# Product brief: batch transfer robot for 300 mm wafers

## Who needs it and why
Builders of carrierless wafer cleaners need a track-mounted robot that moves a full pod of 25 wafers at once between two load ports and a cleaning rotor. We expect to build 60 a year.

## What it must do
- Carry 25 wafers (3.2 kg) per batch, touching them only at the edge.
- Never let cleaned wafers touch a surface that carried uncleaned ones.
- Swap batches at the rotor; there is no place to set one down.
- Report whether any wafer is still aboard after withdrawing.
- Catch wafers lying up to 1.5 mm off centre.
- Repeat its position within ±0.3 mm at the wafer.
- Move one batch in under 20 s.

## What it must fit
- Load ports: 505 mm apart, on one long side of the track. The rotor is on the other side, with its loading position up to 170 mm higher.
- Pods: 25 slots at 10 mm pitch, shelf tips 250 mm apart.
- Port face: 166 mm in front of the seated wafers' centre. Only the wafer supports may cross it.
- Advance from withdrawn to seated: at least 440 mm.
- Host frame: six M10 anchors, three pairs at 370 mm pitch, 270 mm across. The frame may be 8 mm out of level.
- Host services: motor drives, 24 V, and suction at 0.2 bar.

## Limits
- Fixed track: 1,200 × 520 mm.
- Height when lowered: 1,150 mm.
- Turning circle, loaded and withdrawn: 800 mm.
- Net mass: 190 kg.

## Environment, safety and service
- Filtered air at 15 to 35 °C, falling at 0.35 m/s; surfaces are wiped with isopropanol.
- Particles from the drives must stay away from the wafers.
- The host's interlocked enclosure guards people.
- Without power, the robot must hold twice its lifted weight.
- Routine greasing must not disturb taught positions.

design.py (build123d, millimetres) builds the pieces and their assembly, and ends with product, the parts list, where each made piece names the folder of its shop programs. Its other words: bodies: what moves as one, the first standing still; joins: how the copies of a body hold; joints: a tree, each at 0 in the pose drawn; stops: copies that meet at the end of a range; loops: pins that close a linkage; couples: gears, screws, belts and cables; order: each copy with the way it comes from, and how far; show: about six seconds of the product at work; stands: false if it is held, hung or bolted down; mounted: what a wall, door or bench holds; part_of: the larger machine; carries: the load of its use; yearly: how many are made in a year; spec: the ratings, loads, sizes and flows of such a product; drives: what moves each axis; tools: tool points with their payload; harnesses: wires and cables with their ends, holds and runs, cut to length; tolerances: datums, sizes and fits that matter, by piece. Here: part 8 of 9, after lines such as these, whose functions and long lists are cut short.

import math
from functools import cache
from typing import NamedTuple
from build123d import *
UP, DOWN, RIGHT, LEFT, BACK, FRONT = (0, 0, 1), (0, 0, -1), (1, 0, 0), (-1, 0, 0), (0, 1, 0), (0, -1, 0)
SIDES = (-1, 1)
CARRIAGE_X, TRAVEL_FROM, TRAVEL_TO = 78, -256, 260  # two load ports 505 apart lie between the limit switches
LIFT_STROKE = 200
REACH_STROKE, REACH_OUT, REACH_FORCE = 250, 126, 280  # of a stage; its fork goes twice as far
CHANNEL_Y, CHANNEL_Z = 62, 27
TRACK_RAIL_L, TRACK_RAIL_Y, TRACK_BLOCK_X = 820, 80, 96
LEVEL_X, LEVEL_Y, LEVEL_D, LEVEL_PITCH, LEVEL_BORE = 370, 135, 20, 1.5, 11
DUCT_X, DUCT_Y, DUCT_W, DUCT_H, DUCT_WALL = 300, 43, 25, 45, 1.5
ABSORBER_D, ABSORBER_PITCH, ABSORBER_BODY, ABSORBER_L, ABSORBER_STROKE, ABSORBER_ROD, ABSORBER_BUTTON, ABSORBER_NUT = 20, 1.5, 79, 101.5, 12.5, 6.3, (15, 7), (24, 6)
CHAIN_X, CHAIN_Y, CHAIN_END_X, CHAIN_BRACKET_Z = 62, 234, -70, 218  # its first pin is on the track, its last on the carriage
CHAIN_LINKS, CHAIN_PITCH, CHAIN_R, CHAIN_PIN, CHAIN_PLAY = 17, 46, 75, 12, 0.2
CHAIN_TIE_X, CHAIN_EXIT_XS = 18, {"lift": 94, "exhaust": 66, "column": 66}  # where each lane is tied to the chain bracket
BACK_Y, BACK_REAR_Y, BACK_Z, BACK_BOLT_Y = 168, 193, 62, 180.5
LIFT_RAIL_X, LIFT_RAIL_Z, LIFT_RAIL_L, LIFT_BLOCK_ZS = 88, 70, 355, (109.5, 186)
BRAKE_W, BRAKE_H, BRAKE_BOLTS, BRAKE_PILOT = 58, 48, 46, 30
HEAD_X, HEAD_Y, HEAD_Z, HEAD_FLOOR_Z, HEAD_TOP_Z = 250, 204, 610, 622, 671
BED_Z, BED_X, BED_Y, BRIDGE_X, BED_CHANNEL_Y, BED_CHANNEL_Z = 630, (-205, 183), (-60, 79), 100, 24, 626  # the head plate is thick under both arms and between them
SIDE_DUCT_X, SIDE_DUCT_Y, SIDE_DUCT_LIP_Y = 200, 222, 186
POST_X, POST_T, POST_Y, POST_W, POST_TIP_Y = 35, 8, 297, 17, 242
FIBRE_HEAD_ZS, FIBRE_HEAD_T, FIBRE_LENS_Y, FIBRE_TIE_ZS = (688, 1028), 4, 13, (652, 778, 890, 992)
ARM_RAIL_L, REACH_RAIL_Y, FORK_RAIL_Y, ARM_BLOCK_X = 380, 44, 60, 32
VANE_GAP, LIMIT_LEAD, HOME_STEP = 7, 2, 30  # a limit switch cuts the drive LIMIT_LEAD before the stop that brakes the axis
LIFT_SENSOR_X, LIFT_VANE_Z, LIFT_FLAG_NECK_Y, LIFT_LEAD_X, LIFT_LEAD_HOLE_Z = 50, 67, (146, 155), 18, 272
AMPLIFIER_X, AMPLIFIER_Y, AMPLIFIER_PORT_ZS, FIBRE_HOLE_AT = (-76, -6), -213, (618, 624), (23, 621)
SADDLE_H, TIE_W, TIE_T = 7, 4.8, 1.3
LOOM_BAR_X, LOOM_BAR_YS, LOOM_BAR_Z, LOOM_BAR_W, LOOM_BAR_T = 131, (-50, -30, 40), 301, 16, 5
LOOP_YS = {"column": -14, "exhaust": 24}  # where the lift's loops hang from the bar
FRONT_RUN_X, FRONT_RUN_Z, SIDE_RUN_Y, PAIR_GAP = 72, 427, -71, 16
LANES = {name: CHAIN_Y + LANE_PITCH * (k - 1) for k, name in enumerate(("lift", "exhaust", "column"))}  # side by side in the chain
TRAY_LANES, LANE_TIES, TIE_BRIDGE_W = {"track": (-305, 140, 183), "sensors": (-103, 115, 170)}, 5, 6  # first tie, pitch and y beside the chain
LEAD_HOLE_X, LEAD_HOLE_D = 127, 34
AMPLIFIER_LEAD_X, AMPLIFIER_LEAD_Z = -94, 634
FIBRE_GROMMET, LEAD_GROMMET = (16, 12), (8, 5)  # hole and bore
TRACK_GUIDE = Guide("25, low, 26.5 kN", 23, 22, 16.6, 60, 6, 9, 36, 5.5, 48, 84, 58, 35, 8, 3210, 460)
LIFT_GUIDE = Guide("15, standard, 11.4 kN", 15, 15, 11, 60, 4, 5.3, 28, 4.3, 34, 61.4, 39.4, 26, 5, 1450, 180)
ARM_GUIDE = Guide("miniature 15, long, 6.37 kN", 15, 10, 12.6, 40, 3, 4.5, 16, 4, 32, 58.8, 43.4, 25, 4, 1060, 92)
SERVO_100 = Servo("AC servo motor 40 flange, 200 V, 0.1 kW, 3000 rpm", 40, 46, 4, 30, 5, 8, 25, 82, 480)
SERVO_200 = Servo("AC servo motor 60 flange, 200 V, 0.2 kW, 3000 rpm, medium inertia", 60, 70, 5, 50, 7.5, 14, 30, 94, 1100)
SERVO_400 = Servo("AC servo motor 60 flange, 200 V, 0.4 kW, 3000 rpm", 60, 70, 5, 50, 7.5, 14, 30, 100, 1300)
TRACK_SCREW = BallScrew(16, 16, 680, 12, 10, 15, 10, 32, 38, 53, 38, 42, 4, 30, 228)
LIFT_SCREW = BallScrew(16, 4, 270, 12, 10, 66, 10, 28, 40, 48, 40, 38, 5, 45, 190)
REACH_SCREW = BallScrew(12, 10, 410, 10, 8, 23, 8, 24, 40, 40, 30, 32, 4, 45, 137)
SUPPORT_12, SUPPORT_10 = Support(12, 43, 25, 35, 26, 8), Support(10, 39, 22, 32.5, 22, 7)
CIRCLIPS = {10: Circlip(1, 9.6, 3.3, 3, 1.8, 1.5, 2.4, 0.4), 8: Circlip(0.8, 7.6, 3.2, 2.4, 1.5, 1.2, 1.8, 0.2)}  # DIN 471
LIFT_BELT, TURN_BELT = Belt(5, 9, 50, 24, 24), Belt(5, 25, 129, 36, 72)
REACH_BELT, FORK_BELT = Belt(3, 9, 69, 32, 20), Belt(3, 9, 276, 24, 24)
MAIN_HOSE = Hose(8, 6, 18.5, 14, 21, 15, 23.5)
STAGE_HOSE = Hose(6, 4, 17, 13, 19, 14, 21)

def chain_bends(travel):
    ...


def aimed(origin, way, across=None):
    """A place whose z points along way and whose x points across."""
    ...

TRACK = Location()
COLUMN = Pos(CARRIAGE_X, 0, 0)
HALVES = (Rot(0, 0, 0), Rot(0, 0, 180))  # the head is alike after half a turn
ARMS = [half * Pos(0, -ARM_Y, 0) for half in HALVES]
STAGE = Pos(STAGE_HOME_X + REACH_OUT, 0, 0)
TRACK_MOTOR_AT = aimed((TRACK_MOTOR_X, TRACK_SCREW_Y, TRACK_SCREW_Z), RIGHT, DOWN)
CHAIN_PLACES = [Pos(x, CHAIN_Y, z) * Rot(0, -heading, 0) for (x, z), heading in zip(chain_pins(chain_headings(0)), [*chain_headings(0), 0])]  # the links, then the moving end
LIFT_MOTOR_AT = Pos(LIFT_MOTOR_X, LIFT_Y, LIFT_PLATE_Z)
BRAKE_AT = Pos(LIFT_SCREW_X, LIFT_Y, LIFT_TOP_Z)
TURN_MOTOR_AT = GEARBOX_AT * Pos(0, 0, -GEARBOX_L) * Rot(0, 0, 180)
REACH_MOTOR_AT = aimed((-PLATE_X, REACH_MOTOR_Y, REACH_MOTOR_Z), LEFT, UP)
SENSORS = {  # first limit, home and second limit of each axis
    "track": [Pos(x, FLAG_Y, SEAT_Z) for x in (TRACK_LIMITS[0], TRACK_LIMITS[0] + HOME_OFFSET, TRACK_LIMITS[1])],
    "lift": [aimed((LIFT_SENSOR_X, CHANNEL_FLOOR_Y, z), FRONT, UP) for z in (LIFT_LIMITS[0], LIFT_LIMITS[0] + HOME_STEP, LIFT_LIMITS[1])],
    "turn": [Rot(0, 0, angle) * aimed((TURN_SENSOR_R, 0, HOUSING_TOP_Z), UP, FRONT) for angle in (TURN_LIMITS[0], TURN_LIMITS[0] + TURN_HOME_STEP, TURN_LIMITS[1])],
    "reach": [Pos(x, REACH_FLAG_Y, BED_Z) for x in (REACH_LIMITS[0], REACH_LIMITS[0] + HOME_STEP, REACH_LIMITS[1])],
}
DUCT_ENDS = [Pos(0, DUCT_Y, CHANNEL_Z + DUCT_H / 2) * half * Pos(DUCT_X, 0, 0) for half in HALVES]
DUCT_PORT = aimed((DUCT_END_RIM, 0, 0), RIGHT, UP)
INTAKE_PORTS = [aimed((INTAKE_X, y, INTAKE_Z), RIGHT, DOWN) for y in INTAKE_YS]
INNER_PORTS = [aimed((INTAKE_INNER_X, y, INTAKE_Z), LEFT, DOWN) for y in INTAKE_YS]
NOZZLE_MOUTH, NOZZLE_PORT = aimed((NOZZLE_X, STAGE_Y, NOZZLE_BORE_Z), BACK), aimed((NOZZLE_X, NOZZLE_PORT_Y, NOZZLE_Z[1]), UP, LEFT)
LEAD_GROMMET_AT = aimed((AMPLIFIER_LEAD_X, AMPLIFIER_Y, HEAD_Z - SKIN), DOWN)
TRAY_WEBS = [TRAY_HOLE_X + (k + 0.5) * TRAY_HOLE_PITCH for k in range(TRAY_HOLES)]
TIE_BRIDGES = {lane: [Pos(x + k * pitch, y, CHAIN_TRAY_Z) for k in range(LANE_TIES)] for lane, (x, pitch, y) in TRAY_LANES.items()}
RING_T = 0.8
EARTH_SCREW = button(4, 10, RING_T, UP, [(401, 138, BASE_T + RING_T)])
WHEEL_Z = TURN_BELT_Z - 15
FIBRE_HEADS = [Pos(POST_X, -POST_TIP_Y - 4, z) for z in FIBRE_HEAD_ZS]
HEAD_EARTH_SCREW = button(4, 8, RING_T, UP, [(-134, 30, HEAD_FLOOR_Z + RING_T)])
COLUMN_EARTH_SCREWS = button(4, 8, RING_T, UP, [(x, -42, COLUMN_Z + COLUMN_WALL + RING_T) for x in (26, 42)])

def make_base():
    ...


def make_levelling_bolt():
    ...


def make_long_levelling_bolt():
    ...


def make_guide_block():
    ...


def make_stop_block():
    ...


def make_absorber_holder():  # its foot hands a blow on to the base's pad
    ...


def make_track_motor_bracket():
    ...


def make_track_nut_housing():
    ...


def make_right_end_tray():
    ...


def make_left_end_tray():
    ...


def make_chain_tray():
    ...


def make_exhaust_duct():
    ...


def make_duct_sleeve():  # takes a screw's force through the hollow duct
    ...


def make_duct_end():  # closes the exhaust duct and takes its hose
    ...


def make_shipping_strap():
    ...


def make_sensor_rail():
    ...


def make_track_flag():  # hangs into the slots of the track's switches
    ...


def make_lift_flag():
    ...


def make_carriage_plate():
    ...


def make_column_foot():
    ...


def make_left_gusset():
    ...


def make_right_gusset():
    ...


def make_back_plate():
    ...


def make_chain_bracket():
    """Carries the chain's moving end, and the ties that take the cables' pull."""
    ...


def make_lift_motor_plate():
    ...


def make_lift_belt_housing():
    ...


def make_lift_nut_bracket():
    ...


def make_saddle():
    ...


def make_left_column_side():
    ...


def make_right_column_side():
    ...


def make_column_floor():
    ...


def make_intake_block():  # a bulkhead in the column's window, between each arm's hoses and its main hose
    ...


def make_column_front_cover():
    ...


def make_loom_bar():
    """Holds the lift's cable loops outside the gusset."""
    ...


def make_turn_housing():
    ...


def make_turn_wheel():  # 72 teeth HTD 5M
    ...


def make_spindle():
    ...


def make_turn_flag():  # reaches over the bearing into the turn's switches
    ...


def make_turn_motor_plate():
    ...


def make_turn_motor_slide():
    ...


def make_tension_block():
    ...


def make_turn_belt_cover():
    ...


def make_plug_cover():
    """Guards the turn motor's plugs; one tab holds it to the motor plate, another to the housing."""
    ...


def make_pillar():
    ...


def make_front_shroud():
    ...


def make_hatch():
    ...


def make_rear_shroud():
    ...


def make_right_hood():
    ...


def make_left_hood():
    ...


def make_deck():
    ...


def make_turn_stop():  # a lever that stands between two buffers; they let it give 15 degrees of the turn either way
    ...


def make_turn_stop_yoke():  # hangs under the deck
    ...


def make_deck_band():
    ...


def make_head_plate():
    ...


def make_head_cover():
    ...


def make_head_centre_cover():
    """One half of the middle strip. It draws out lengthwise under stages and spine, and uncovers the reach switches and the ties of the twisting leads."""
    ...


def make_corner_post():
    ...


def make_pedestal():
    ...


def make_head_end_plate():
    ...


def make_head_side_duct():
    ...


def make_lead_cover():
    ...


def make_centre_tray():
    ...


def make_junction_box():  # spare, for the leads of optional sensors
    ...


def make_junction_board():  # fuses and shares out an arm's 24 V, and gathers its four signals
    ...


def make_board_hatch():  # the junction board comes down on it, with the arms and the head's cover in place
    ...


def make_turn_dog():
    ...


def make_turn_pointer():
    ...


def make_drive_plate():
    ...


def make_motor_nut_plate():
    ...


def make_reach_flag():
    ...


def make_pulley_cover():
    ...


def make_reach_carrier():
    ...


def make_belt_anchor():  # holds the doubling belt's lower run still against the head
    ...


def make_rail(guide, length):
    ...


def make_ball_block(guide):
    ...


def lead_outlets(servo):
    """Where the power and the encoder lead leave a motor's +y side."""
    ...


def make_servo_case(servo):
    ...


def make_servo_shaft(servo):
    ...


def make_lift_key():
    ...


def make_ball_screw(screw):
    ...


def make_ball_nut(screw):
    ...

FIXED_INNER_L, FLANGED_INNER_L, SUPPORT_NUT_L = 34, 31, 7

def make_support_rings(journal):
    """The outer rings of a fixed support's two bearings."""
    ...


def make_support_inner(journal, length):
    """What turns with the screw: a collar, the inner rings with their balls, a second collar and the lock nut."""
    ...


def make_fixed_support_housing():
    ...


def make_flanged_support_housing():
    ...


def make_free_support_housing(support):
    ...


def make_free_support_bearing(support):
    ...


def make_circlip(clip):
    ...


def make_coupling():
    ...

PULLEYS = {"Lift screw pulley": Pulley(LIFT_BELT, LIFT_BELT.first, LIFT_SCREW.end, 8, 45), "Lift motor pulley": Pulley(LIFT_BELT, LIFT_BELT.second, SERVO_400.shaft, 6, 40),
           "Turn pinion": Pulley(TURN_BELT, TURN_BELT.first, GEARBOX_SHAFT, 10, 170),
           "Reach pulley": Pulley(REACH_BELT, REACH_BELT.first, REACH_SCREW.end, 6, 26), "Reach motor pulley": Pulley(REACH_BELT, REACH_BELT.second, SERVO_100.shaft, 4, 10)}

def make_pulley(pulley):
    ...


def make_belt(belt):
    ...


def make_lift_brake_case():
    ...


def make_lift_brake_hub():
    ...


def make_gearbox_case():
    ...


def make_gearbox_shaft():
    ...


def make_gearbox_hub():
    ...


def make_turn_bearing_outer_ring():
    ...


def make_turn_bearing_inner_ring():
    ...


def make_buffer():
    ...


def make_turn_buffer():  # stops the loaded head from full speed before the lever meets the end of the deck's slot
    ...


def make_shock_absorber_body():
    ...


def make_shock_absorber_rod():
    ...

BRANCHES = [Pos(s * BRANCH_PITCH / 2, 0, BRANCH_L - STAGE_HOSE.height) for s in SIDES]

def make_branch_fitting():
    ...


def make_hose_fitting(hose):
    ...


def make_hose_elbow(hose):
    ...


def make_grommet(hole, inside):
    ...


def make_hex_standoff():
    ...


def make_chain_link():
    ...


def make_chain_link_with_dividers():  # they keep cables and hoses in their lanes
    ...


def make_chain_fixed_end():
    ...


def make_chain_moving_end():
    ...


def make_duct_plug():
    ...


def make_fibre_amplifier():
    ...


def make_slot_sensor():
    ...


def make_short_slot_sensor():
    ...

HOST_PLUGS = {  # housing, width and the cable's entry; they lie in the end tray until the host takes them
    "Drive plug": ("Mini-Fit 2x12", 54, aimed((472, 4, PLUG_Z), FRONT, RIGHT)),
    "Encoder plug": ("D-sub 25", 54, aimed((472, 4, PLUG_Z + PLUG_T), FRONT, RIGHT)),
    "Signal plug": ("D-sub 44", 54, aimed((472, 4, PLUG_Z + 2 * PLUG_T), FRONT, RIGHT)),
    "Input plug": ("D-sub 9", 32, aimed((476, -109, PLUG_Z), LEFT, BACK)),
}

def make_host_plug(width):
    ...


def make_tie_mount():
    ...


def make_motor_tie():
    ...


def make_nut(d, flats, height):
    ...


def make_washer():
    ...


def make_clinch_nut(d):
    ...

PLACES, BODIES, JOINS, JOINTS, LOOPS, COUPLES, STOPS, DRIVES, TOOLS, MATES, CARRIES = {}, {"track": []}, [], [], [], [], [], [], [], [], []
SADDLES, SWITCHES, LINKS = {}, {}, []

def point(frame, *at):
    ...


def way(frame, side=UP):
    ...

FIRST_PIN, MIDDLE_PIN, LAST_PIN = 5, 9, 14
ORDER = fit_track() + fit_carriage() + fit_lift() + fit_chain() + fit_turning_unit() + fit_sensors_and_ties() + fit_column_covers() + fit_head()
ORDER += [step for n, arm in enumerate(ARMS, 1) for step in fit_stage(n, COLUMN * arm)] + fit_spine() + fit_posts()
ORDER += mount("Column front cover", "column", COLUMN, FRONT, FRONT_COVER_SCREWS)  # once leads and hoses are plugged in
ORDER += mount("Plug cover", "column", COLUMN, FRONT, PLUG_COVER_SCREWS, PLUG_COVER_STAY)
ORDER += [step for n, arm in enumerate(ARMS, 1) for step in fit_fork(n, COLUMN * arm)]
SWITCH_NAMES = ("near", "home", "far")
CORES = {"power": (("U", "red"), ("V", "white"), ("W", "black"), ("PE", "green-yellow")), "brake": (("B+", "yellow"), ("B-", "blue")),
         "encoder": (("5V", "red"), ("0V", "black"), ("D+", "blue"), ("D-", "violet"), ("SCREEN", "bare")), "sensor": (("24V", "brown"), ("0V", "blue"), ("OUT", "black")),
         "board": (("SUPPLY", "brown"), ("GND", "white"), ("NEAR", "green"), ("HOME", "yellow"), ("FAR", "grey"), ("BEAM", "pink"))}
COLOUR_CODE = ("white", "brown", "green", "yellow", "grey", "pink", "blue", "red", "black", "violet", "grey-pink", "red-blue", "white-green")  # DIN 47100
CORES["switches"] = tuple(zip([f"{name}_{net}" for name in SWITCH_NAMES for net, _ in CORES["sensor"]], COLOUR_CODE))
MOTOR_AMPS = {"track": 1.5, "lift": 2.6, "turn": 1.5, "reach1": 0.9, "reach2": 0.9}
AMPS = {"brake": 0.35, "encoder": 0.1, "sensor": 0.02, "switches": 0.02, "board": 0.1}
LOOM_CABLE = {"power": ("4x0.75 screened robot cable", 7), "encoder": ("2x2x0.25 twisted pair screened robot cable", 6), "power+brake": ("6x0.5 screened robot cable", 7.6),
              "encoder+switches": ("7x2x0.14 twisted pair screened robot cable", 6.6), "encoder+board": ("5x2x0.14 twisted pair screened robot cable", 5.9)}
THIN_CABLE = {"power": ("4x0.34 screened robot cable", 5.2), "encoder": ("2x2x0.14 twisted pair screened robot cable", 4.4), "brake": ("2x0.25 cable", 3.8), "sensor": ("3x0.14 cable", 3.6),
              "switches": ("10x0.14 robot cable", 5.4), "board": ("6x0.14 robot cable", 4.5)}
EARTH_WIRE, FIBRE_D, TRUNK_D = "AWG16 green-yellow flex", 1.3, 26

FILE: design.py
SERVO_CABLES = [  # sizes, unit, use, the host's plug and its first pin
    (LOOM_CABLE, "track", "power", "drives", 1), (LOOM_CABLE, "track", "encoder", "encoders", 1),
    (LOOM_CABLE, "turn", "power", "drives", 5), (LOOM_CABLE, "turn", "encoder", "encoders", 6), (THIN_CABLE, "turn", "switches", "signals", 1),
    (THIN_CABLE, "reach1", "power", "drives", 9), (LOOM_CABLE, "reach1", "encoder+board", "signals", 16),
    (THIN_CABLE, "reach2", "power", "drives", 13), (LOOM_CABLE, "reach2", "encoder+board", "signals", 31),
    (LOOM_CABLE, "lift", "power+brake", "drives", 17), (LOOM_CABLE, "lift", "encoder+switches", "encoders", 11),
]


def cable(sizes, unit, use, start, end, pins=(1, 1)):
    """One cable of a unit; its cores lie on the pins from these onward."""
    kind, d = sizes[use]
    cores = [(net, colour, AMPS.get(part) or MOTOR_AMPS[unit]) for part in use.split("+") for net, colour in CORES[part]]
    code = iter(COLOUR_CODE)
    return {"kind": kind, "d": d, "from": start, "to": end,
            "cores": [[f"{unit}_{net}".upper(), str(pins[0] + k), str(pins[1] + k), next(code) if len(cores) > 6 and net != "SCREEN" else colour, amps * (net not in ("PE", "SCREEN"))]
                      for k, (net, colour, amps) in enumerate(cores)]}


def from_board(nets, line):
    """A cable that starts on these nets of a board."""
    return line | {"cores": [[f"{net}>{name}", *rest] for net, (name, *rest) in zip(nets, line["cores"])]}


def on_column(*points):
    return [point(COLUMN, *at) for at in points]


def tie(copy, at, along):
    return {"tie": copy, "at": list(at), "along": list(along)}


def saddle(name, d, aside=0):
    copy, at = SADDLES[name]
    return tie(copy, point(at, 0, aside, SADDLE_H + d / 2), way(at, RIGHT))


def lead(copy, frame, at, side):
    return {"on": copy, "by": "lead", "at": point(frame, *at), "out": way(frame, side)}


def switch_ends(unit):
    return {name: lead(copy, at, (0, 0, 3), BACK) for name, (copy, at) in zip(SWITCH_NAMES, SWITCHES[unit])}


def switch_cables(unit, end, pin=1):
    return [cable(THIN_CABLE, f"{unit}_{name}", "sensor", name, end, (1, pin + 3 * k)) for k, name in enumerate(SWITCH_NAMES)]


def ring(copy, screw, place, side):
    """A ring terminal under a screw's head; the anodising is masked there."""
    return {"on": copy, "by": f"ring M{screw.d}", "at": point(place, 0, 0, -RING_T), "out": list(side), "row": list(UP)}


INLINE_PLUGS = {  # body, housing and place; the loom leaves along z, the unit's lead the other way
    "track_power": ("track", "Mini-Fit 2x2", aimed((-425, 128, 62), (4, 3, -1))),
    "track_encoder": ("track", "Micro-Fit 2x3", aimed((-436, 146, 62), (4, 2, -1))),
    "lift_power": ("carriage", "Mini-Fit 2x3", COLUMN * aimed((135, 118, 296), DOWN)),
    "lift_encoder": ("carriage", "Micro-Fit 2x7", COLUMN * aimed((135, 100, 294), DOWN, BACK)),
    "turn_power": ("column", "Mini-Fit 2x2", COLUMN * aimed((-134, -104, 345), (0, -1, 2))),
    "turn_encoder": ("column", "Micro-Fit 2x3", COLUMN * aimed((-154, -100, 350), (0, -1, 2))),
    **{f"reach{n}_power": ("column", "Mini-Fit 2x2", COLUMN * aimed((24, s * 20, 162), RIGHT, BACK)) for n, s in enumerate(SIDES, 1)},
    **{f"reach{n}_encoder": ("column", "Micro-Fit 2x6", COLUMN * aimed((26, s * 12, 175), RIGHT, BACK)) for n, s in enumerate(SIDES, 1)},
    "turn_switches": ("column", "Micro-Fit 2x5", COLUMN * aimed((121, -10, 388), (1, -3, -10), (0, 10, -3))),
}
USES = ("power", "encoder")


def plug(name, side=UP):
    (body, housing, at), (unit, use) = INLINE_PLUGS[name], name.split("_")
    other = f"Servo loom.{name}" if side == DOWN else f"{unit.capitalize()} {'switches' if name == 'turn_switches' else 'leads'}.{use}_plug"
    return {"body": body, "by": housing, "at": point(at), "out": way(at, side), "row": way(at, RIGHT), "mates": other}


def host_plug(piece):
    housing, _, at = HOST_PLUGS[piece]
    return {"on": f"{piece}-1", "drawn": f"{piece}-1", "by": housing, "at": point(at), "out": way(at)}


def motor_leads(unit, case, servo, at, holds, runs, after="Loom bar-1"):
    ends = {use: lead(case, at, outlet, BACK) for use, outlet in zip(USES, lead_outlets(servo))}
    return {"name": f"{unit.capitalize()} leads", "after": after, "holds": holds, "runs": runs,
            "ends": ends | {f"{use}_plug": plug(f"{unit}_{use}", DOWN) for use in USES}, "cables": [cable(THIN_CABLE, unit, use, use, f"{use}_plug") for use in USES]}


def track_leads():
    return motor_leads("track", "Track motor case-1", SERVO_200, TRACK_MOTOR_AT, {"pair": {"at": [-478, 88, 68], "along": [1, 2, 0]}},
                       [["power", 67, "pair", 57, "power_plug"], ["encoder", 76, "pair", 69, "encoder_plug"]])


def lift_leads():
    harness = motor_leads("lift", "Lift motor case-1", SERVO_400, COLUMN * LIFT_MOTOR_AT, {"top": saddle("lift top", 12), "gusset": saddle("gusset", 12)}, [
        ["power", 92, *on_column((26, 208, 337), (2, 211, 353)), "rise", 118, *on_column((-2, 203, 424), (26, 190, 443)), "top"],
        ["encoder", 122, *on_column((28, 216, 314), (-4, 212, 348)), "rise"],
        ["brake", 80, *on_column((20, 160, 452), (36, 182, 445)), "top"],
        ["top", 148, *on_column((108, 182, 440), (136, 160, 408)), "gusset", 61, "power_plug"], ["gusset", 80, "encoder_plug"]])
    harness["ends"]["brake"] = lead("Lift brake case-1", COLUMN * BRAKE_AT, (BRAKE_W / 2, 0, BRAKE_H / 2), RIGHT)
    harness["cables"].append(cable(THIN_CABLE, "lift", "brake", "brake", "power_plug", (1, 5)))
    harness["ends"] |= switch_ends("lift")
    harness["holds"] |= {"channel_1": saddle("channel 1", 7.2), "channel_2": saddle("channel 2", 7.2), "rear": saddle("rear", 7.8), "rise": saddle("rise", 11)}
    hole = point(COLUMN, LIFT_LEAD_X, BACK_REAR_Y - 5, LIFT_LEAD_HOLE_Z)
    harness["runs"] += [["near", 100, "channel_1", 81, "channel_2", 120, hole, "rear", 59, "rise"], ["home", 63, "channel_1"], ["far", 90, hole, "rear"]]
    harness["cables"] += switch_cables("lift", "encoder_plug", len(CORES["encoder"]) + 1)
    return harness


def turn_leads():
    return motor_leads("turn", "Turn motor case-1", SERVO_200, COLUMN * TURN_MOTOR_AT, {"pair": {"at": point(COLUMN, -160, -76, 290), "along": [1, -1, 2]}}, [
        ["power", 64, "pair", 60, "power_plug"], ["encoder", 90, "pair", 60, "encoder_plug"]])


def turn_switches():  # their leads leave under the right hood
    return {"name": "Turn switches", "after": "Loom bar-1", "ends": switch_ends("turn") | {"switches_plug": plug("turn_switches", DOWN)}, "holds": {"hood": saddle("hood", 7.8)},
            "runs": [[name, length, "hood"] for name, length in zip(SWITCH_NAMES, (61, 63, 69))] + [["hood", 45, "switches_plug"]], "cables": switch_cables("turn", "switches_plug")}


def reach_leads(n):  # they hang through the hollow spindle and take the turn as twist
    unit, head, s = f"reach{n}", COLUMN * HALVES[n - 1], SIDES[n - 1]
    holds = {"pair": saddle(f"motor {n}", 9.6), "plate": saddle(f"arm {n}", 10.5), "floor": saddle(f"floor {n}", 10.5)}
    harness = motor_leads(unit, f"Reach motor case-{n}", SERVO_100, COLUMN * ARMS[n - 1] * REACH_MOTOR_AT, holds, [
        ["power", 90, "pair"], ["encoder", 80, "pair"], ["board", 127, "plate"], ["floor", 47, "power_plug"], ["floor", 55, "encoder_plug"],
        ["pair", 94, point(head, -LEAD_HOLE_X - 7, 0, HEAD_Z - 7), point(head, 5 - LEAD_HOLE_X, 2, HEAD_FLOOR_Z + 7), "plate", 600, point(head, -32, 0, BED_Z + 8), point(head, -10, 0, 595),
         *on_column((-4, 7 * s, WHEEL_Z), (-58, 8 * s, 270), (-74, 10 * s, 198)), "floor"]], "@head")
    harness["ends"]["board"] = {"board": f"Junction board-{n}", "ref": "J1"}
    harness["cables"].append(from_board([net for net, _ in CORES["board"]], cable(THIN_CABLE, unit, "board", "board", "encoder_plug", (1, len(CORES["encoder"]) + 1))))
    if n == 1:
        harness["ends"] |= {"head_earth": ring("Head plate-1", HEAD_EARTH_SCREW, COLUMN * HEAD_EARTH_SCREW.places[0], RIGHT),
                            "floor_earth": ring("Column floor-1", COLUMN_EARTH_SCREWS, COLUMN * COLUMN_EARTH_SCREWS.places[0], LEFT)}
        harness["runs"] += [["head_earth", 60, "plate"], ["floor", 66, "floor_earth"]]
        harness["wires"] = [["PE", "head_earth.1", "floor_earth.1", EARTH_WIRE]]
    return harness


def arm_signals(n):  # an arm's switches and its amplifier plug into the junction board, with slack to lower its hatch
    unit, head, d = f"reach{n}", COLUMN * HALVES[n - 1], THIN_CABLE["sensor"][1]
    sockets = {name: {"board": f"Junction board-{n}", "ref": f"J{k}", "keyed": "marker sleeves", "fitted_in_place": name == "beam"} for k, name in enumerate((*SWITCH_NAMES, "beam"), 2)}

    def leads(title, ends, bundles, runs, **holds):
        return {"name": f"Arm {n} {title}", "after": "Turn pointer-1", "ends": ends | {f"{name}_socket": sockets[name] for name in ends}, "runs": runs,
                "holds": holds | {f"{hold}_tie": saddle(f"{hold} {n}", across) for hold, across in bundles.items()},
                "cables": [from_board(("+24V", "GND", name.upper()), cable(THIN_CABLE, f"{unit}_{name}", "sensor", f"{name}_socket", name)) for name in ends]}

    switch_runs = [["far", 77, point(head, 190, -36, BED_Z + 8), "floor", 100, "far_tie", 149, "near_tie"], ["home", 85, "near_tie"], ["near", 49, "near_tie"],
                   *[["near_tie", length, f"{name}_socket"] for name, length in zip(SWITCH_NAMES, (106, 108, 112))]]
    beam_run = ["beam", 100, point(head * LEAD_GROMMET_AT), "outer_tie", 113, "inner_tie", 149,
                point(head, 8 - LEAD_HOLE_X, -14, HEAD_Z - 7), point(head, -5 - LEAD_HOLE_X, -8, HEAD_FLOOR_Z + 6), "beam_socket"]
    amplifier = lead(f"Fibre amplifier-{n}", head, (AMPLIFIER_X[0], AMPLIFIER_Y, AMPLIFIER_LEAD_Z), LEFT)
    floor = {"by": "tape", "on": "Head plate-1", "at": point(head, 150, -36, HEAD_FLOOR_Z + d / 2), "along": way(head, RIGHT)}
    return leads("switch leads", switch_ends(unit), {"far": d, "near": 7.8}, switch_runs, floor=floor), leads("beam lead", {"beam": amplifier}, {"outer": d, "inner": d}, [beam_run])

def chain_lane(name, d):
    """The ties at both ends of the chain, and the run that its dividers lead between them."""
    middles, lower, upper = [point(at, CHAIN_PITCH / 2, LANES[name] - CHAIN_Y, 0) for at in CHAIN_PLACES], FIRST_PIN - 1, LAST_PIN
    holds, tie_xs = {f"{name}_fixed": saddle(f"{name} fixed", d)}, (CHAIN_TIE_X, CHAIN_EXIT_XS[name])
    holds |= {f"{name}_{run}": {"by": LINKS[k], "at": middles[k], "along": way(CHAIN_PLACES[k], RIGHT)} for run, k in (("lower", lower), ("upper", upper))}
    holds |= {f"{name}_{end}": tie("Chain bracket-1", point(COLUMN, x, LANES[name], CHAIN_BRACKET_Z + d / 2), LEFT) for end, x in zip(("moving", "exit"), tie_xs)}
    return holds, [f"{name}_fixed", TRAY_WEBS[5] - CHAIN_X + (lower + 0.5) * CHAIN_PITCH + 0.3, f"{name}_lower",
                   (upper - lower) * CHAIN_PITCH - 4, *middles[lower + 1:upper], f"{name}_upper",
                   (CHAIN_LINKS - upper - 0.5) * CHAIN_PITCH + tie_xs[0] - CHAIN_END_X - 2, f"{name}_moving", tie_xs[1] - tie_xs[0] + 0.2, f"{name}_exit"]


def bar_tie(name, d):
    return tie("Loom bar-1", point(COLUMN, LOOM_BAR_X + d / 2, LOOP_YS[name], LOOM_BAR_Z), DOWN)


def lift_loop(name, length, low):
    """From the column's bar, a hanging loop to the chain; it straightens as the lift rises."""
    y, lane = LOOP_YS[name], LANES[name]
    points = on_column((142, y + 12, low + 55), (146, y + 85, low), (152, lane - 62, low + 16), (CHAIN_EXIT_XS[name] + 46, lane - 12, CHAIN_BRACKET_Z))
    return {"via": [f"{name}_bar", length, *points, f"{name}_exit"], "cover": "white ties"}


def along_tray(lane, d):
    """The ties of a lane beside the chain, and the straight run through them."""
    holds = {f"{lane}_{n}": tie("Chain tray-1", point(at, 0, 0, d / 2), RIGHT) for n, at in enumerate(TIE_BRIDGES[lane], 1)}
    return holds, [item for name in holds for item in (TRAY_LANES[lane][1] + 0.3, name)][1:]


def coil(end, widths, height, lean):
    """A point every 30 degrees of one turn of the spare length, from its tie to end. It leans in the end tray, clear of the carriage"""
    points, start = [], Vector(saddle("coil", TRUNK_D)["at"])
    for k in range(1, 12):
        share, angle = k / 12, math.radians(30 * k)
        rise, width = (1 - math.cos(angle)) / 2, widths[0] + share * (widths[1] - widths[0])
        points.append([round(v) for v in start + (Vector(end) - start) * share + Vector(-lean * rise, width / 2 * math.sin(angle), height * rise)])
    return points


def servo_loom():
    ends = {"drives": host_plug("Drive plug"), "encoders": host_plug("Encoder plug"), "signals": host_plug("Signal plug")} | {name: plug(name) for name in INLINE_PLUGS}
    ends |= {"earth": ring("Base-1", EARTH_SCREW, EARTH_SCREW.places[0], BACK), "column_earth": ring("Column floor-1", COLUMN_EARTH_SCREWS, COLUMN * COLUMN_EARTH_SCREWS.places[1], RIGHT)}
    holds, tray = along_tray("track", 13)
    holds |= {"column_bar": bar_tie("column", 19.4), "inside": saddle("inside", 14.4), "sill": saddle("sill", 14.4), "outside": saddle("outside", 13),
              "gusset_foot": saddle("gusset foot", 14.2), "gather": saddle("gather", 24), "trunk": saddle("trunk", TRUNK_D), "coil": saddle("coil", TRUNK_D)}
    turn = coil(holds["coil"]["at"], (236, 236), 140, 72)
    holds["wrap_start"] = {"at": turn[5], "along": list(FRONT)}
    runs = [lift_loop("column", 452, 181), ["inside", 47.1, "sill", 136, *on_column((88, 27, 326), (111, 9, 342), (134, -9, 328)), "column_bar"],
            ["outside", 83, "column_bar"], ["gusset_foot", 94, point(COLUMN, 130, 202, 227), "lift_exit"], tray + [137, "trunk"], ["gather", 92.3, "trunk"],
            {"via": ["trunk", 335, [438, 240, 38], [464, 190, 90], *turn[3:5], "wrap_start"], "cover": "ties"},
            {"via": ["wrap_start", 314, *turn[6:], "coil"], "cover": "white spiral"}]
    second = coil(ends["drives"]["at"], (280, 110), 140, 24)
    holds["second_turn"] = {"at": second[5], "along": list(FRONT)}  # tied to the first
    runs += [{"via": ["coil", 306, *second[:5], "second_turn"], "cover": "ties"}, {"via": ["second_turn", 230, *second[6:], "drives"], "cover": "tape"}]
    for name, length, *shape in (("encoders", 412, (196, 104), 106, 12), ("signals", 324, (124, 96), 88, 24)):
        runs.append({"via": ["coil", length, *coil(ends[name]["at"], *shape), name], "cover": "ties"})
    for name, d, length in (("lift", 14.2, 98), ("column", 19.4, 93)):
        ties, run = chain_lane(name, d)
        holds |= ties
        runs += [run, [f"{name}_fixed", length, "gather"]]
    for use, s, (rise, fall, lift, track, *reach) in zip(USES, SIDES, ((103, 66, 65, 141, 130, 110), (130, 81, 78, 146, 115, 100))):
        holds |= {f"{use}_{name.replace(' ', '_')}": saddle(name, LOOM_CABLE[use][1], s * PAIR_GAP / 2) for name in ("front 1", "front 2", "side")}
        runs += [[f"turn_{use}", rise, f"{use}_front_1", 2 * FRONT_RUN_X + 0.5, f"{use}_front_2", 78, *on_column((105, -107, FRONT_RUN_Z + s * PAIR_GAP / 2)), f"{use}_side", fall, "outside"],
                 [f"lift_{use}", lift, "gusset_foot"], *[[f"reach{n}_{use}", length, "inside"] for n, length in enumerate(reach, 1)], [f"track_{use}", track, "track_1"]]
    runs += [["turn_switches", 82, "column_bar"], ["trunk", 128, [404, 208, 52], "earth"], ["column_earth", 145, "inside"]]
    cables = [cable(sizes, unit, use, start, f"{unit}_{use.split('+')[0]}", (pin, 1)) for sizes, unit, use, start, pin in SERVO_CABLES]
    return {"name": "Servo loom", "after": "Loom bar-1", "ends": ends, "holds": holds, "runs": runs, "cables": cables,
            "wires": [["PE", "drives.23", "earth.1", EARTH_WIRE], ["PE", "drives.24", "column_earth.1", EARTH_WIRE]]}


def in_fitting(copy, hose, at):
    return lead(copy, at, (0, 0, hose.height - hose.inserted), UP) | {"by": "fitting"}


def in_elbow(copy, hose, at):
    return lead(copy, at, (hose.reach - hose.inserted, 0, hose.axis), RIGHT) | {"by": "fitting"}


def in_branch(n, branch):
    return in_fitting(f"Branch fitting-{n}", STAGE_HOSE, COLUMN * INNER_PORTS[n - 1] * branch)


def hose_line(hose, start, end):
    return {"kind": f"white PU hose {hose.d}x{hose.bore}", "d": hose.d, "from": start, "to": end}


def stage_hose(n):  # rolls in a U in the spine as the stage goes out, and takes the turn in the hollow spindle
    head, s = COLUMN * HALVES[n - 1], SIDES[n - 1]
    loop = [point(head, *at) for at in ((-92, -27, 744), (-127, -21, 716), (-92, -15, 687))]
    fall = [point(head, *at) for at in ((-6, -15, 674), (2, -17, 640), (2, -18, 595))]
    fall += on_column((12, 12 * s, WHEEL_Z), (0, 8 + 14 * s, 372), (18, 20 + 12 * s, 344))
    ends = {"stage": in_elbow(f"Stage hose elbow-{n}", STAGE_HOSE, COLUMN * ARMS[n - 1] * STAGE * NOZZLE_PORT), "column": in_branch(n, BRANCHES[1])}
    return {"name": f"Stage hose {n}", "after": "Spine bar-2", "ends": ends, "holds": {"web": saddle(f"web {n}", STAGE_HOSE.d, 3)},
            "runs": [["stage", 250, *loop, "web", 478, *fall, "column"]], "cables": [hose_line(STAGE_HOSE, "stage", "column")]}


def head_hose(n):  # its open end draws the air from round the reach screws and guides
    head, s = COLUMN * HALVES[n - 1], SIDES[n - 1]
    fall = [point(head, -30, 19, BED_Z + 4), point(head, -14, 18, 595), *on_column((14 * s, -16 * s, WHEEL_Z + 20), (22, 12 + 8 * s, 380))]
    ends = {"head": {"by": "open", "body": "head", "at": point(head, -BRIDGE_X, 20, BED_Z + SADDLE_H + STAGE_HOSE.d / 2), "out": way(head, RIGHT)}, "column": in_branch(n, BRANCHES[0])}
    return {"name": f"Head hose {n}", "after": "@head", "ends": ends, "holds": {"plate": saddle(f"intake {n}", STAGE_HOSE.d)},
            "runs": [["head", 30.2, "plate", 490, *fall, "column"]], "cables": [hose_line(STAGE_HOSE, "head", "column")]}


def service_loom():
    holds, chain = chain_lane("exhaust", 2 * MAIN_HOSE.d)
    ties, tray = along_tray("sensors", 7.2)
    holds |= ties | {"exhaust_bar": bar_tie("exhaust", 2 * MAIN_HOSE.d), "wrap_end": {"at": [430, -108, 122], "along": [-0.1, 1, 0.3]}, "duct": saddle("duct", MAIN_HOSE.d),
                     **{f"tray_{n}": saddle(f"tray {n}", 18) for n in (1, 2, 3)}}
    ends, cables = {"inputs": host_plug("Input plug")} | switch_ends("track"), switch_cables("track", "inputs")
    runs = [chain, lift_loop("exhaust", 408, 200), ["exhaust_fixed", 322, [235, 224, 43], [290, 210, 44], [385, 198, 32], [424, 170, 22], "tray_1"],
            {"via": ["tray_1", 143.5, "tray_2", 70.3, "tray_3"], "cover": "ties"}, tray + [130, [422, 162, 22], "tray_1"], ["wrap_end", 148, [434, -86, 96], [444, -104, 42], "inputs"],
            {"via": ["tray_3", 179, [442, -142, 32], [450, -160, 68], [440, -142, 106], "wrap_end"], "cover": "white spiral"}]
    for name, at, length, hold in zip(SWITCH_NAMES, SENSORS["track"], (149, 110, 91), (1, 1, LANE_TIES)):
        runs.append([name, length, point(at, 4, 34, -8), f"sensors_{hold}"])
    intakes = [(in_elbow(f"Hose elbow-{n}", MAIN_HOSE, COLUMN * at), [56, "exhaust_bar"]) for n, at in enumerate(INTAKE_PORTS, 1)]
    intakes.append((in_fitting("Hose fitting-1", MAIN_HOSE, DUCT_ENDS[0] * DUCT_PORT), [87, "duct", 90, [422, 12, 33], "tray_2"]))
    for n, (intake, via) in enumerate(intakes, 1):
        ends |= {f"intake_{n}": intake, f"exhaust_{n}": {"by": "open", "at": [420, -34, 94 + 10 * n], "out": [0, -1, 0.4]}}
        runs += [[f"intake_{n}", *via], ["wrap_end", 83 - 2 * n, f"exhaust_{n}"]]
        cables.append(hose_line(MAIN_HOSE, f"intake_{n}", f"exhaust_{n}"))
    return {"name": "Service loom", "after": "Loom bar-1", "ends": ends, "holds": holds, "runs": runs, "cables": cables}


def post_fibres(n, frame):
    """With the fork withdrawn, any wafer on it breaks the beam between the post's two heads."""
    x, names = POST_X - SADDLE_H, ("low", "high")
    ends = {name: lead(f"Fibre head-{2 * n - 1 + k}", frame * FIBRE_HEADS[k], (-FIBRE_HEAD_T / 2, -8, 0), FRONT) for k, name in enumerate(names)}
    for name, z in zip(names, AMPLIFIER_PORT_ZS):
        ends[f"{name}_port"] = lead(f"Fibre amplifier-{n}", frame, (AMPLIFIER_X[1], AMPLIFIER_Y, z), RIGHT) | {"by": "spring", "after": f"Fibre amplifier-{n}"}
    return {"name": f"Post fibres {n}", "ends": ends,
            "holds": {f"tie_{k}": saddle(f"post {k} of arm {n}", FIBRE_D, -3) for k in range(len(FIBRE_TIE_ZS))},
            "runs": [["low", 58, "tie_0", *[item for k in (1, 2, 3) for item in (FIBRE_TIE_ZS[k] - FIBRE_TIE_ZS[k - 1] + 0.2, f"tie_{k}")], 58, "high"],
                     *[["tie_0", 128, point(frame, x, -255, FIBRE_HOLE_AT[1]), point(frame, FIBRE_HOLE_AT[0], -SIDE_DUCT_Y, FIBRE_HOLE_AT[1]), f"{name}_port"] for name in names]],
            "cables": [{"kind": "black plastic fibre", "d": FIBRE_D, "from": name, "to": f"{name}_port"} for name in names]}


HARNESSES = [servo_loom(), service_loom(), track_leads(), lift_leads(), turn_leads(), turn_switches()]
HARNESSES += [harness for n, half in enumerate(HALVES, 1) for harness in (reach_leads(n), *arm_signals(n), stage_hose(n), head_hose(n), post_fibres(n, COLUMN * half))]

# ================================================================ the machine at work
EXHAUSTS = [(point(TRACK, 0, DUCT_Y, CHANNEL_Z + DUCT_H / 2), point(DUCT_ENDS[0] * DUCT_PORT, 0, 0, MAIN_HOSE.height - 2))]
EXHAUSTS += [(point(COLUMN * arm * STAGE * NOZZLE_MOUTH, 0, 0, 2), point(COLUMN * arm * STAGE * NOZZLE_PORT, STAGE_HOSE.reach - 2, 0, STAGE_HOSE.axis)) for arm in ARMS]
EXHAUSTS += [(point(COLUMN * inner * branch, 0, 0, STAGE_HOSE.height - 2), point(COLUMN * outer, MAIN_HOSE.reach - 2, 0, MAIN_HOSE.axis))
             for inner, outer in zip(INNER_PORTS, INTAKE_PORTS) for branch in BRANCHES]
FLOWS = [{"of": "air", "bar": 0.2, "in": inlet, "out": outlet, "bore": STAGE_HOSE.bore - 1} for inlet, outlet in EXHAUSTS]  # the bar are the host's suction, which draws about 30 l/min from each stage and 70 from the head
CLEAR = LIMIT_LEAD + 1  # at work each axis stays this far from its buffers, short of the limit switches
HOME, OUT = CLEAR - REACH_OUT, REACH_STROKE - REACH_OUT - CLEAR
AS_DRAWN = {"travel": 0, "turn": 0, "lift": 0}  # parked, with the column on its buffers
AT_PORT = {"travel": TRAVEL_FROM - CARRIAGE_X + CLEAR, "turn": -90, "lift": CLEAR}
AT_ROTOR = {"travel": TRAVEL_TO - CARRIAGE_X - CLEAR, "turn": -90, "lift": LIFT_STROKE - 26}
SWAPPED = AT_ROTOR | {"turn": 90}
PICK = 6  # the lift that takes wafers off their shelves


def raised(station):
    return station | {"lift": station["lift"] + PICK}


def travelling(start, end, seconds):
    """From one station to the next, speeding up and slowing down, while the chain rolls over pin by pin."""
    count, steps = math.ceil(2 * abs(end["travel"] - start["travel"]) / CHAIN_PITCH), []
    times = [seconds * math.acos(1 - 2 * n / count) / math.pi for n in range(count + 1)]
    for n in range(1, count + 1):
        move = {axis: round(start[axis] + (end[axis] - start[axis]) * n / count, 1) for axis in start}
        move |= {f"chain pin {k}": round(chain_bends(move["travel"])[k] - chain_bends(0)[k], 2) for k in range(FIRST_PIN + 1, LAST_PIN + 1) if k != MIDDLE_PIN}
        steps.append({"move": move, "seconds": round(times[n] - times[n - 1], 3), "steady": True})
    return steps


def reaching(n, station):
    """An arm goes out, the lift moves to that height, and the arm comes back."""
    return [{"move": {f"reach {n}": OUT}, "seconds": 0.5}, {"move": station, "seconds": 0.15}, {"move": {f"reach {n}": HOME}, "seconds": 0.5}]


SHOW = [
    {"move": {"reach 1": HOME, "reach 2": HOME}, "seconds": 0.3},
    *travelling(AS_DRAWN, AT_PORT, 0.8),
    *reaching(1, raised(AT_PORT)),  # takes the uncleaned batch from the pod
    *travelling(raised(AT_PORT), AT_ROTOR, 1.0),
    *reaching(2, raised(AT_ROTOR)),  # takes the cleaned batch from the rotor
    {"move": raised(SWAPPED), "seconds": 1.0},
    *reaching(1, SWAPPED),  # sets the uncleaned batch in its place
    *travelling(SWAPPED, AS_DRAWN, 0.7),
]

if __name__ == "__main__":
    assembly = Compound(children=[
        *[at * make_base() for at in PLACES["Base"]],  # Base
        *[at * make_long_levelling_bolt() for at in PLACES["Long levelling bolt"]],  # Long levelling bolt
        *[at * make_nut(LEVEL_D, 30, 10) for at in PLACES["Lock nut"]],  # Lock nut
        *[at * make_levelling_bolt() for at in PLACES["Levelling bolt"]],  # Levelling bolt
        *[at * make_absorber_holder() for at in PLACES["Absorber holder"]],  # Absorber holder
        *[at * make_shock_absorber_body() for at in PLACES["Shock absorber body"]],  # Shock absorber body
        *[at * make_shock_absorber_rod() for at in PLACES["Shock absorber rod"]],  # Shock absorber rod
        *[at * make_nut(ABSORBER_D, *ABSORBER_NUT) for at in PLACES["Shock absorber nut"]],  # Shock absorber nut
        *[at * make_rail(TRACK_GUIDE, TRACK_RAIL_L) for at in PLACES["Track rail"]],  # Track rail
        *[at * make_ball_block(TRACK_GUIDE) for at in PLACES["Track ball block"]],  # Track ball block
        *[at * make_ball_screw(TRACK_SCREW) for at in PLACES["Track ball screw"]],  # Track ball screw
        *[at * make_ball_nut(TRACK_SCREW) for at in PLACES["Track ball nut"]],  # Track ball nut
        *[at * make_track_nut_housing() for at in PLACES["Track nut housing"]],  # Track nut housing
        *[at * make_fixed_support_housing() for at in PLACES["Fixed support housing"]],  # Fixed support housing
        *[at * make_support_rings(TRACK_SCREW.journal) for at in PLACES["Fixed support bearing rings"]],  # Fixed support bearing rings
        *[at * make_support_inner(TRACK_SCREW.journal, FIXED_INNER_L) for at in PLACES["Fixed support inner"]],  # Fixed support inner
        *[at * make_free_support_housing(SUPPORT_12) for at in PLACES["Free support housing"]],  # Free support housing
        *[at * make_free_support_bearing(SUPPORT_12) for at in PLACES["Free support bearing"]],  # Free support bearing
        *[at * make_stop_block() for at in PLACES["Stop block"]],  # Stop block
        *[at * make_buffer() for at in PLACES["Buffer"]],  # Buffer
        *[at * make_track_motor_bracket() for at in PLACES["Track motor bracket"]],  # Track motor bracket
        *[at * make_coupling() for at in PLACES["Coupling"]],  # Coupling
        *[at * make_servo_case(SERVO_200) for at in PLACES["Track motor case"]],  # Track motor case
        *[at * make_servo_shaft(SERVO_200) for at in PLACES["Track motor shaft"]],  # Track motor shaft
        *[at * make_exhaust_duct() for at in PLACES["Exhaust duct"]],  # Exhaust duct
        *[at * make_duct_plug() for at in PLACES["Duct plug"]],  # Duct plug
        *[at * make_duct_end() for at in PLACES["Duct end"]],  # Duct end
        *[at * make_hose_fitting(MAIN_HOSE) for at in PLACES["Hose fitting"]],  # Hose fitting
        *[at * make_duct_sleeve() for at in PLACES["Duct sleeve"]],  # Duct sleeve
        *[at * make_guide_block() for at in PLACES["Guide block"]],  # Guide block
        *[at * make_right_end_tray() for at in PLACES["Right end tray"]],  # Right end tray
        *[at * make_left_end_tray() for at in PLACES["Left end tray"]],  # Left end tray
        *[at * make_chain_tray() for at in PLACES["Chain tray"]],  # Chain tray
        *[at * make_tie_mount() for at in PLACES["Tie mount"]],  # Tie mount
        *[at * make_chain_fixed_end() for at in PLACES["Chain fixed end"]],  # Chain fixed end
        *[at * make_chain_link() for at in PLACES["Chain link"]],  # Chain link
        *[at * make_chain_link_with_dividers() for at in PLACES["Chain link with dividers"]],  # Chain link with dividers
        *[at * make_chain_moving_end() for at in PLACES["Chain moving end"]],  # Chain moving end
        *[at * make_shipping_strap() for at in PLACES["Shipping strap"]],  # Shipping strap
        *[at * make_carriage_plate() for at in PLACES["Carriage plate"]],  # Carriage plate
        *[at * make_track_flag() for at in PLACES["Track flag"]],  # Track flag
        *[at * make_column_foot() for at in PLACES["Column foot"]],  # Column foot
        *[at * make_left_gusset() for at in PLACES["Left gusset"]],  # Left gusset
        *[at * make_right_gusset() for at in PLACES["Right gusset"]],  # Right gusset
        *[at * make_back_plate() for at in PLACES["Back plate"]],  # Back plate
        *[at * make_slot_sensor() for at in PLACES["Slot sensor"]],  # Slot sensor
        *[at * make_short_slot_sensor() for at in PLACES["Short slot sensor"]],  # Short slot sensor
        *[at * make_rail(LIFT_GUIDE, LIFT_RAIL_L) for at in PLACES["Lift rail"]],  # Lift rail
        *[at * make_ball_block(LIFT_GUIDE) for at in PLACES["Lift ball block"]],  # Lift ball block
        *[at * make_ball_screw(LIFT_SCREW) for at in PLACES["Lift ball screw"]],  # Lift ball screw
        *[at * make_lift_key() for at in PLACES["Lift key"]],  # Lift key
        *[at * make_ball_nut(LIFT_SCREW) for at in PLACES["Lift ball nut"]],  # Lift ball nut
        *[at * make_lift_nut_bracket() for at in PLACES["Lift nut bracket"]],  # Lift nut bracket
        *[at * make_lift_motor_plate() for at in PLACES["Lift motor plate"]],  # Lift motor plate
        *[at * make_servo_case(SERVO_400) for at in PLACES["Lift motor case"]],  # Lift motor case
        *[at * make_servo_shaft(SERVO_400) for at in PLACES["Lift motor shaft"]],  # Lift motor shaft
        *[at * make_pulley(PULLEYS["Lift screw pulley"]) for at in PLACES["Lift screw pulley"]],  # Lift screw pulley
        *[at * make_pulley(PULLEYS["Lift motor pulley"]) for at in PLACES["Lift motor pulley"]],  # Lift motor pulley
        *[at * make_belt(LIFT_BELT) for at in PLACES["Lift belt"]],  # Lift belt
        *[at * make_lift_belt_housing() for at in PLACES["Lift belt housing"]],  # Lift belt housing
        *[at * make_lift_brake_case() for at in PLACES["Lift brake case"]],  # Lift brake case
        *[at * make_lift_brake_hub() for at in PLACES["Lift brake hub"]],  # Lift brake hub
        *[at * make_saddle() for at in PLACES["Saddle"]],  # Saddle
        *[at * make_lift_flag() for at in PLACES["Lift flag"]],  # Lift flag
        *[at * make_right_column_side() for at in PLACES["Right column side"]],  # Right column side
        *[at * make_intake_block() for at in PLACES["Intake block"]],  # Intake block
        *[at * make_left_column_side() for at in PLACES["Left column side"]],  # Left column side
        *[at * make_column_floor() for at in PLACES["Column floor"]],  # Column floor
        *[at * make_hose_elbow(MAIN_HOSE) for at in PLACES["Hose elbow"]],  # Hose elbow
        *[at * make_branch_fitting() for at in PLACES["Branch fitting"]],  # Branch fitting
        *[at * make_washer() for at in PLACES["Washer"]],  # Washer
        *[at * make_chain_bracket() for at in PLACES["Chain bracket"]],  # Chain bracket
        *[at * make_turn_housing() for at in PLACES["Turn housing"]],  # Turn housing
        *[at * make_turn_bearing_outer_ring() for at in PLACES["Turn bearing outer ring"]],  # Turn bearing outer ring
        *[at * make_turn_bearing_inner_ring() for at in PLACES["Turn bearing inner ring"]],  # Turn bearing inner ring
        *[at * make_spindle() for at in PLACES["Spindle"]],  # Spindle
        *[at * make_turn_wheel() for at in PLACES["Turn wheel"]],  # Turn wheel
        *[at * make_turn_flag() for at in PLACES["Turn flag"]],  # Turn flag
        *[at * make_turn_motor_plate() for at in PLACES["Turn motor plate"]],  # Turn motor plate
        *[at * make_turn_motor_slide() for at in PLACES["Turn motor slide"]],  # Turn motor slide
        *[at * make_gearbox_case() for at in PLACES["Gearbox case"]],  # Gearbox case
        *[at * make_gearbox_shaft() for at in PLACES["Gearbox shaft"]],  # Gearbox shaft
        *[at * make_gearbox_hub() for at in PLACES["Gearbox hub"]],  # Gearbox hub
        *[at * make_pulley(PULLEYS["Turn pinion"]) for at in PLACES["Turn pinion"]],  # Turn pinion
        *[at * make_servo_case(SERVO_200) for at in PLACES["Turn motor case"]],  # Turn motor case
        *[at * make_servo_shaft(SERVO_200) for at in PLACES["Turn motor shaft"]],  # Turn motor shaft
        *[at * make_belt(TURN_BELT) for at in PLACES["Turn belt"]],  # Turn belt
        *[at * make_tension_block() for at in PLACES["Tension block"]],  # Tension block
        *[at * make_sensor_rail() for at in PLACES["Sensor rail"]],  # Sensor rail
        *[at * make_motor_tie() for at in PLACES["Motor tie"]],  # Motor tie
        *[at * make_host_plug(54) for at in PLACES["Drive plug"]],  # Drive plug
        *[at * make_host_plug(54) for at in PLACES["Encoder plug"]],  # Encoder plug
        *[at * make_host_plug(54) for at in PLACES["Signal plug"]],  # Signal plug
        *[at * make_host_plug(32) for at in PLACES["Input plug"]],  # Input plug
        *[at * make_loom_bar() for at in PLACES["Loom bar"]],  # Loom bar
        *[at * make_pillar() for at in PLACES["Pillar"]],  # Pillar
        *[at * make_front_shroud() for at in PLACES["Front shroud"]],  # Front shroud
        *[at * make_clinch_nut(3) for at in PLACES["Clinch nut M3"]],  # Clinch nut M3
        *[at * make_clinch_nut(4) for at in PLACES["Clinch nut M4"]],  # Clinch nut M4
        *[at * make_clinch_nut(5) for at in PLACES["Clinch nut M5"]],  # Clinch nut M5
        *[at * make_circlip(CIRCLIPS[8]) for at in PLACES["Circlip 8"]],  # Circlip 8
        *[at * make_circlip(CIRCLIPS[10]) for at in PLACES["Circlip 10"]],  # Circlip 10
        *[at * make_hatch() for at in PLACES["Hatch"]],  # Hatch
        *[at * make_rear_shroud() for at in PLACES["Rear shroud"]],  # Rear shroud
        *[at * make_deck() for at in PLACES["Deck"]],  # Deck
        *[at * make_turn_stop() for at in PLACES["Turn stop"]],  # Turn stop
        *[at * make_turn_stop_yoke() for at in PLACES["Turn stop yoke"]],  # Turn stop yoke
        *[at * make_turn_buffer() for at in PLACES["Turn buffer"]],  # Turn buffer
        *[at * make_turn_belt_cover() for at in PLACES["Turn belt cover"]],  # Turn belt cover
        *[at * make_right_hood() for at in PLACES["Right hood"]],  # Right hood
        *[at * make_left_hood() for at in PLACES["Left hood"]],  # Left hood
        *[at * make_deck_band() for at in PLACES["Deck band"]],  # Deck band
        *[at * make_head_plate() for at in PLACES["Head plate"]],  # Head plate
        *[at * make_rail(ARM_GUIDE, ARM_RAIL_L) for at in PLACES["Arm rail"]],  # Arm rail
        *[at * make_ball_block(ARM_GUIDE) for at in PLACES["Arm ball block"]],  # Arm ball block
        *[at * make_ball_screw(REACH_SCREW) for at in PLACES["Reach ball screw"]],  # Reach ball screw
        *[at * make_ball_nut(REACH_SCREW) for at in PLACES["Reach ball nut"]],  # Reach ball nut
        *[at * make_reach_carrier() for at in PLACES["Reach carrier"]],  # Reach carrier
        *[at * make_flanged_support_housing() for at in PLACES["Flanged support housing"]],  # Flanged support housing
        *[at * make_support_rings(REACH_SCREW.journal) for at in PLACES["Flanged support bearing rings"]],  # Flanged support bearing rings
        *[at * make_support_inner(REACH_SCREW.journal, FLANGED_INNER_L) for at in PLACES["Flanged support inner"]],  # Flanged support inner
        *[at * make_drive_plate() for at in PLACES["Drive plate"]],  # Drive plate
        *[at * make_free_support_housing(SUPPORT_10) for at in PLACES["Small free support housing"]],  # Small free support housing
        *[at * make_free_support_bearing(SUPPORT_10) for at in PLACES["Small free support bearing"]],  # Small free support bearing
        *[at * make_reach_flag() for at in PLACES["Reach flag"]],  # Reach flag
        *[at * make_pulley(PULLEYS["Reach pulley"]) for at in PLACES["Reach pulley"]],  # Reach pulley
        *[at * make_pulley(PULLEYS["Reach motor pulley"]) for at in PLACES["Reach motor pulley"]],  # Reach motor pulley
        *[at * make_servo_case(SERVO_100) for at in PLACES["Reach motor case"]],  # Reach motor case
        *[at * make_servo_shaft(SERVO_100) for at in PLACES["Reach motor shaft"]],  # Reach motor shaft
        *[at * make_motor_nut_plate() for at in PLACES["Motor nut plate"]],  # Motor nut plate
        *[at * make_belt(REACH_BELT) for at in PLACES["Reach belt"]],  # Reach belt
        *[at * make_belt_anchor() for at in PLACES["Belt anchor"]],  # Belt anchor
        *[at * make_lead_cover() for at in PLACES["Lead cover"]],  # Lead cover

        *[at * make_corner_post() for at in PLACES["Corner post"]],  # Corner post
        *[at * make_pedestal() for at in PLACES["Pedestal"]],  # Pedestal
        *[at * make_centre_tray() for at in PLACES["Centre tray"]],  # Centre tray
        *[at * make_hex_standoff() for at in PLACES["Board standoff"]],  # Board standoff
        *[at * make_board_hatch() for at in PLACES["Board hatch"]],  # Board hatch
        *[at * make_junction_board() for at in PLACES["Junction board"]],  # Junction board
        *[at * make_head_side_duct() for at in PLACES["Head side duct"]],  # Head side duct
        *[at * make_fibre_amplifier() for at in PLACES["Fibre amplifier"]],  # Fibre amplifier
        *[at * make_grommet(*FIBRE_GROMMET) for at in PLACES["Fibre grommet"]],  # Fibre grommet
        *[at * make_grommet(*LEAD_GROMMET) for at in PLACES["Lead grommet"]],  # Lead grommet
        *[at * make_junction_box() for at in PLACES["Junction box"]],  # Junction box
        *[at * make_turn_dog() for at in PLACES["Turn dog"]],  # Turn dog
        *[at * make_turn_pointer() for at in PLACES["Turn pointer"]],  # Turn pointer
        *[at * make_head_cover() for at in PLACES["Head cover"]],  # Head cover
        *[at * make_head_centre_cover() for at in PLACES["Head centre cover"]],  # Head centre cover
        *[at * make_head_end_plate() for at in PLACES["Head end plate"]],  # Head end plate
        *[at * make_pulley_cover() for at in PLACES["Pulley cover"]],  # Pulley cover
        *[at * make_column_front_cover() for at in PLACES["Column front cover"]],  # Column front cover
        *[at * make_plug_cover() for at in PLACES["Plug cover"]],  # Plug cover
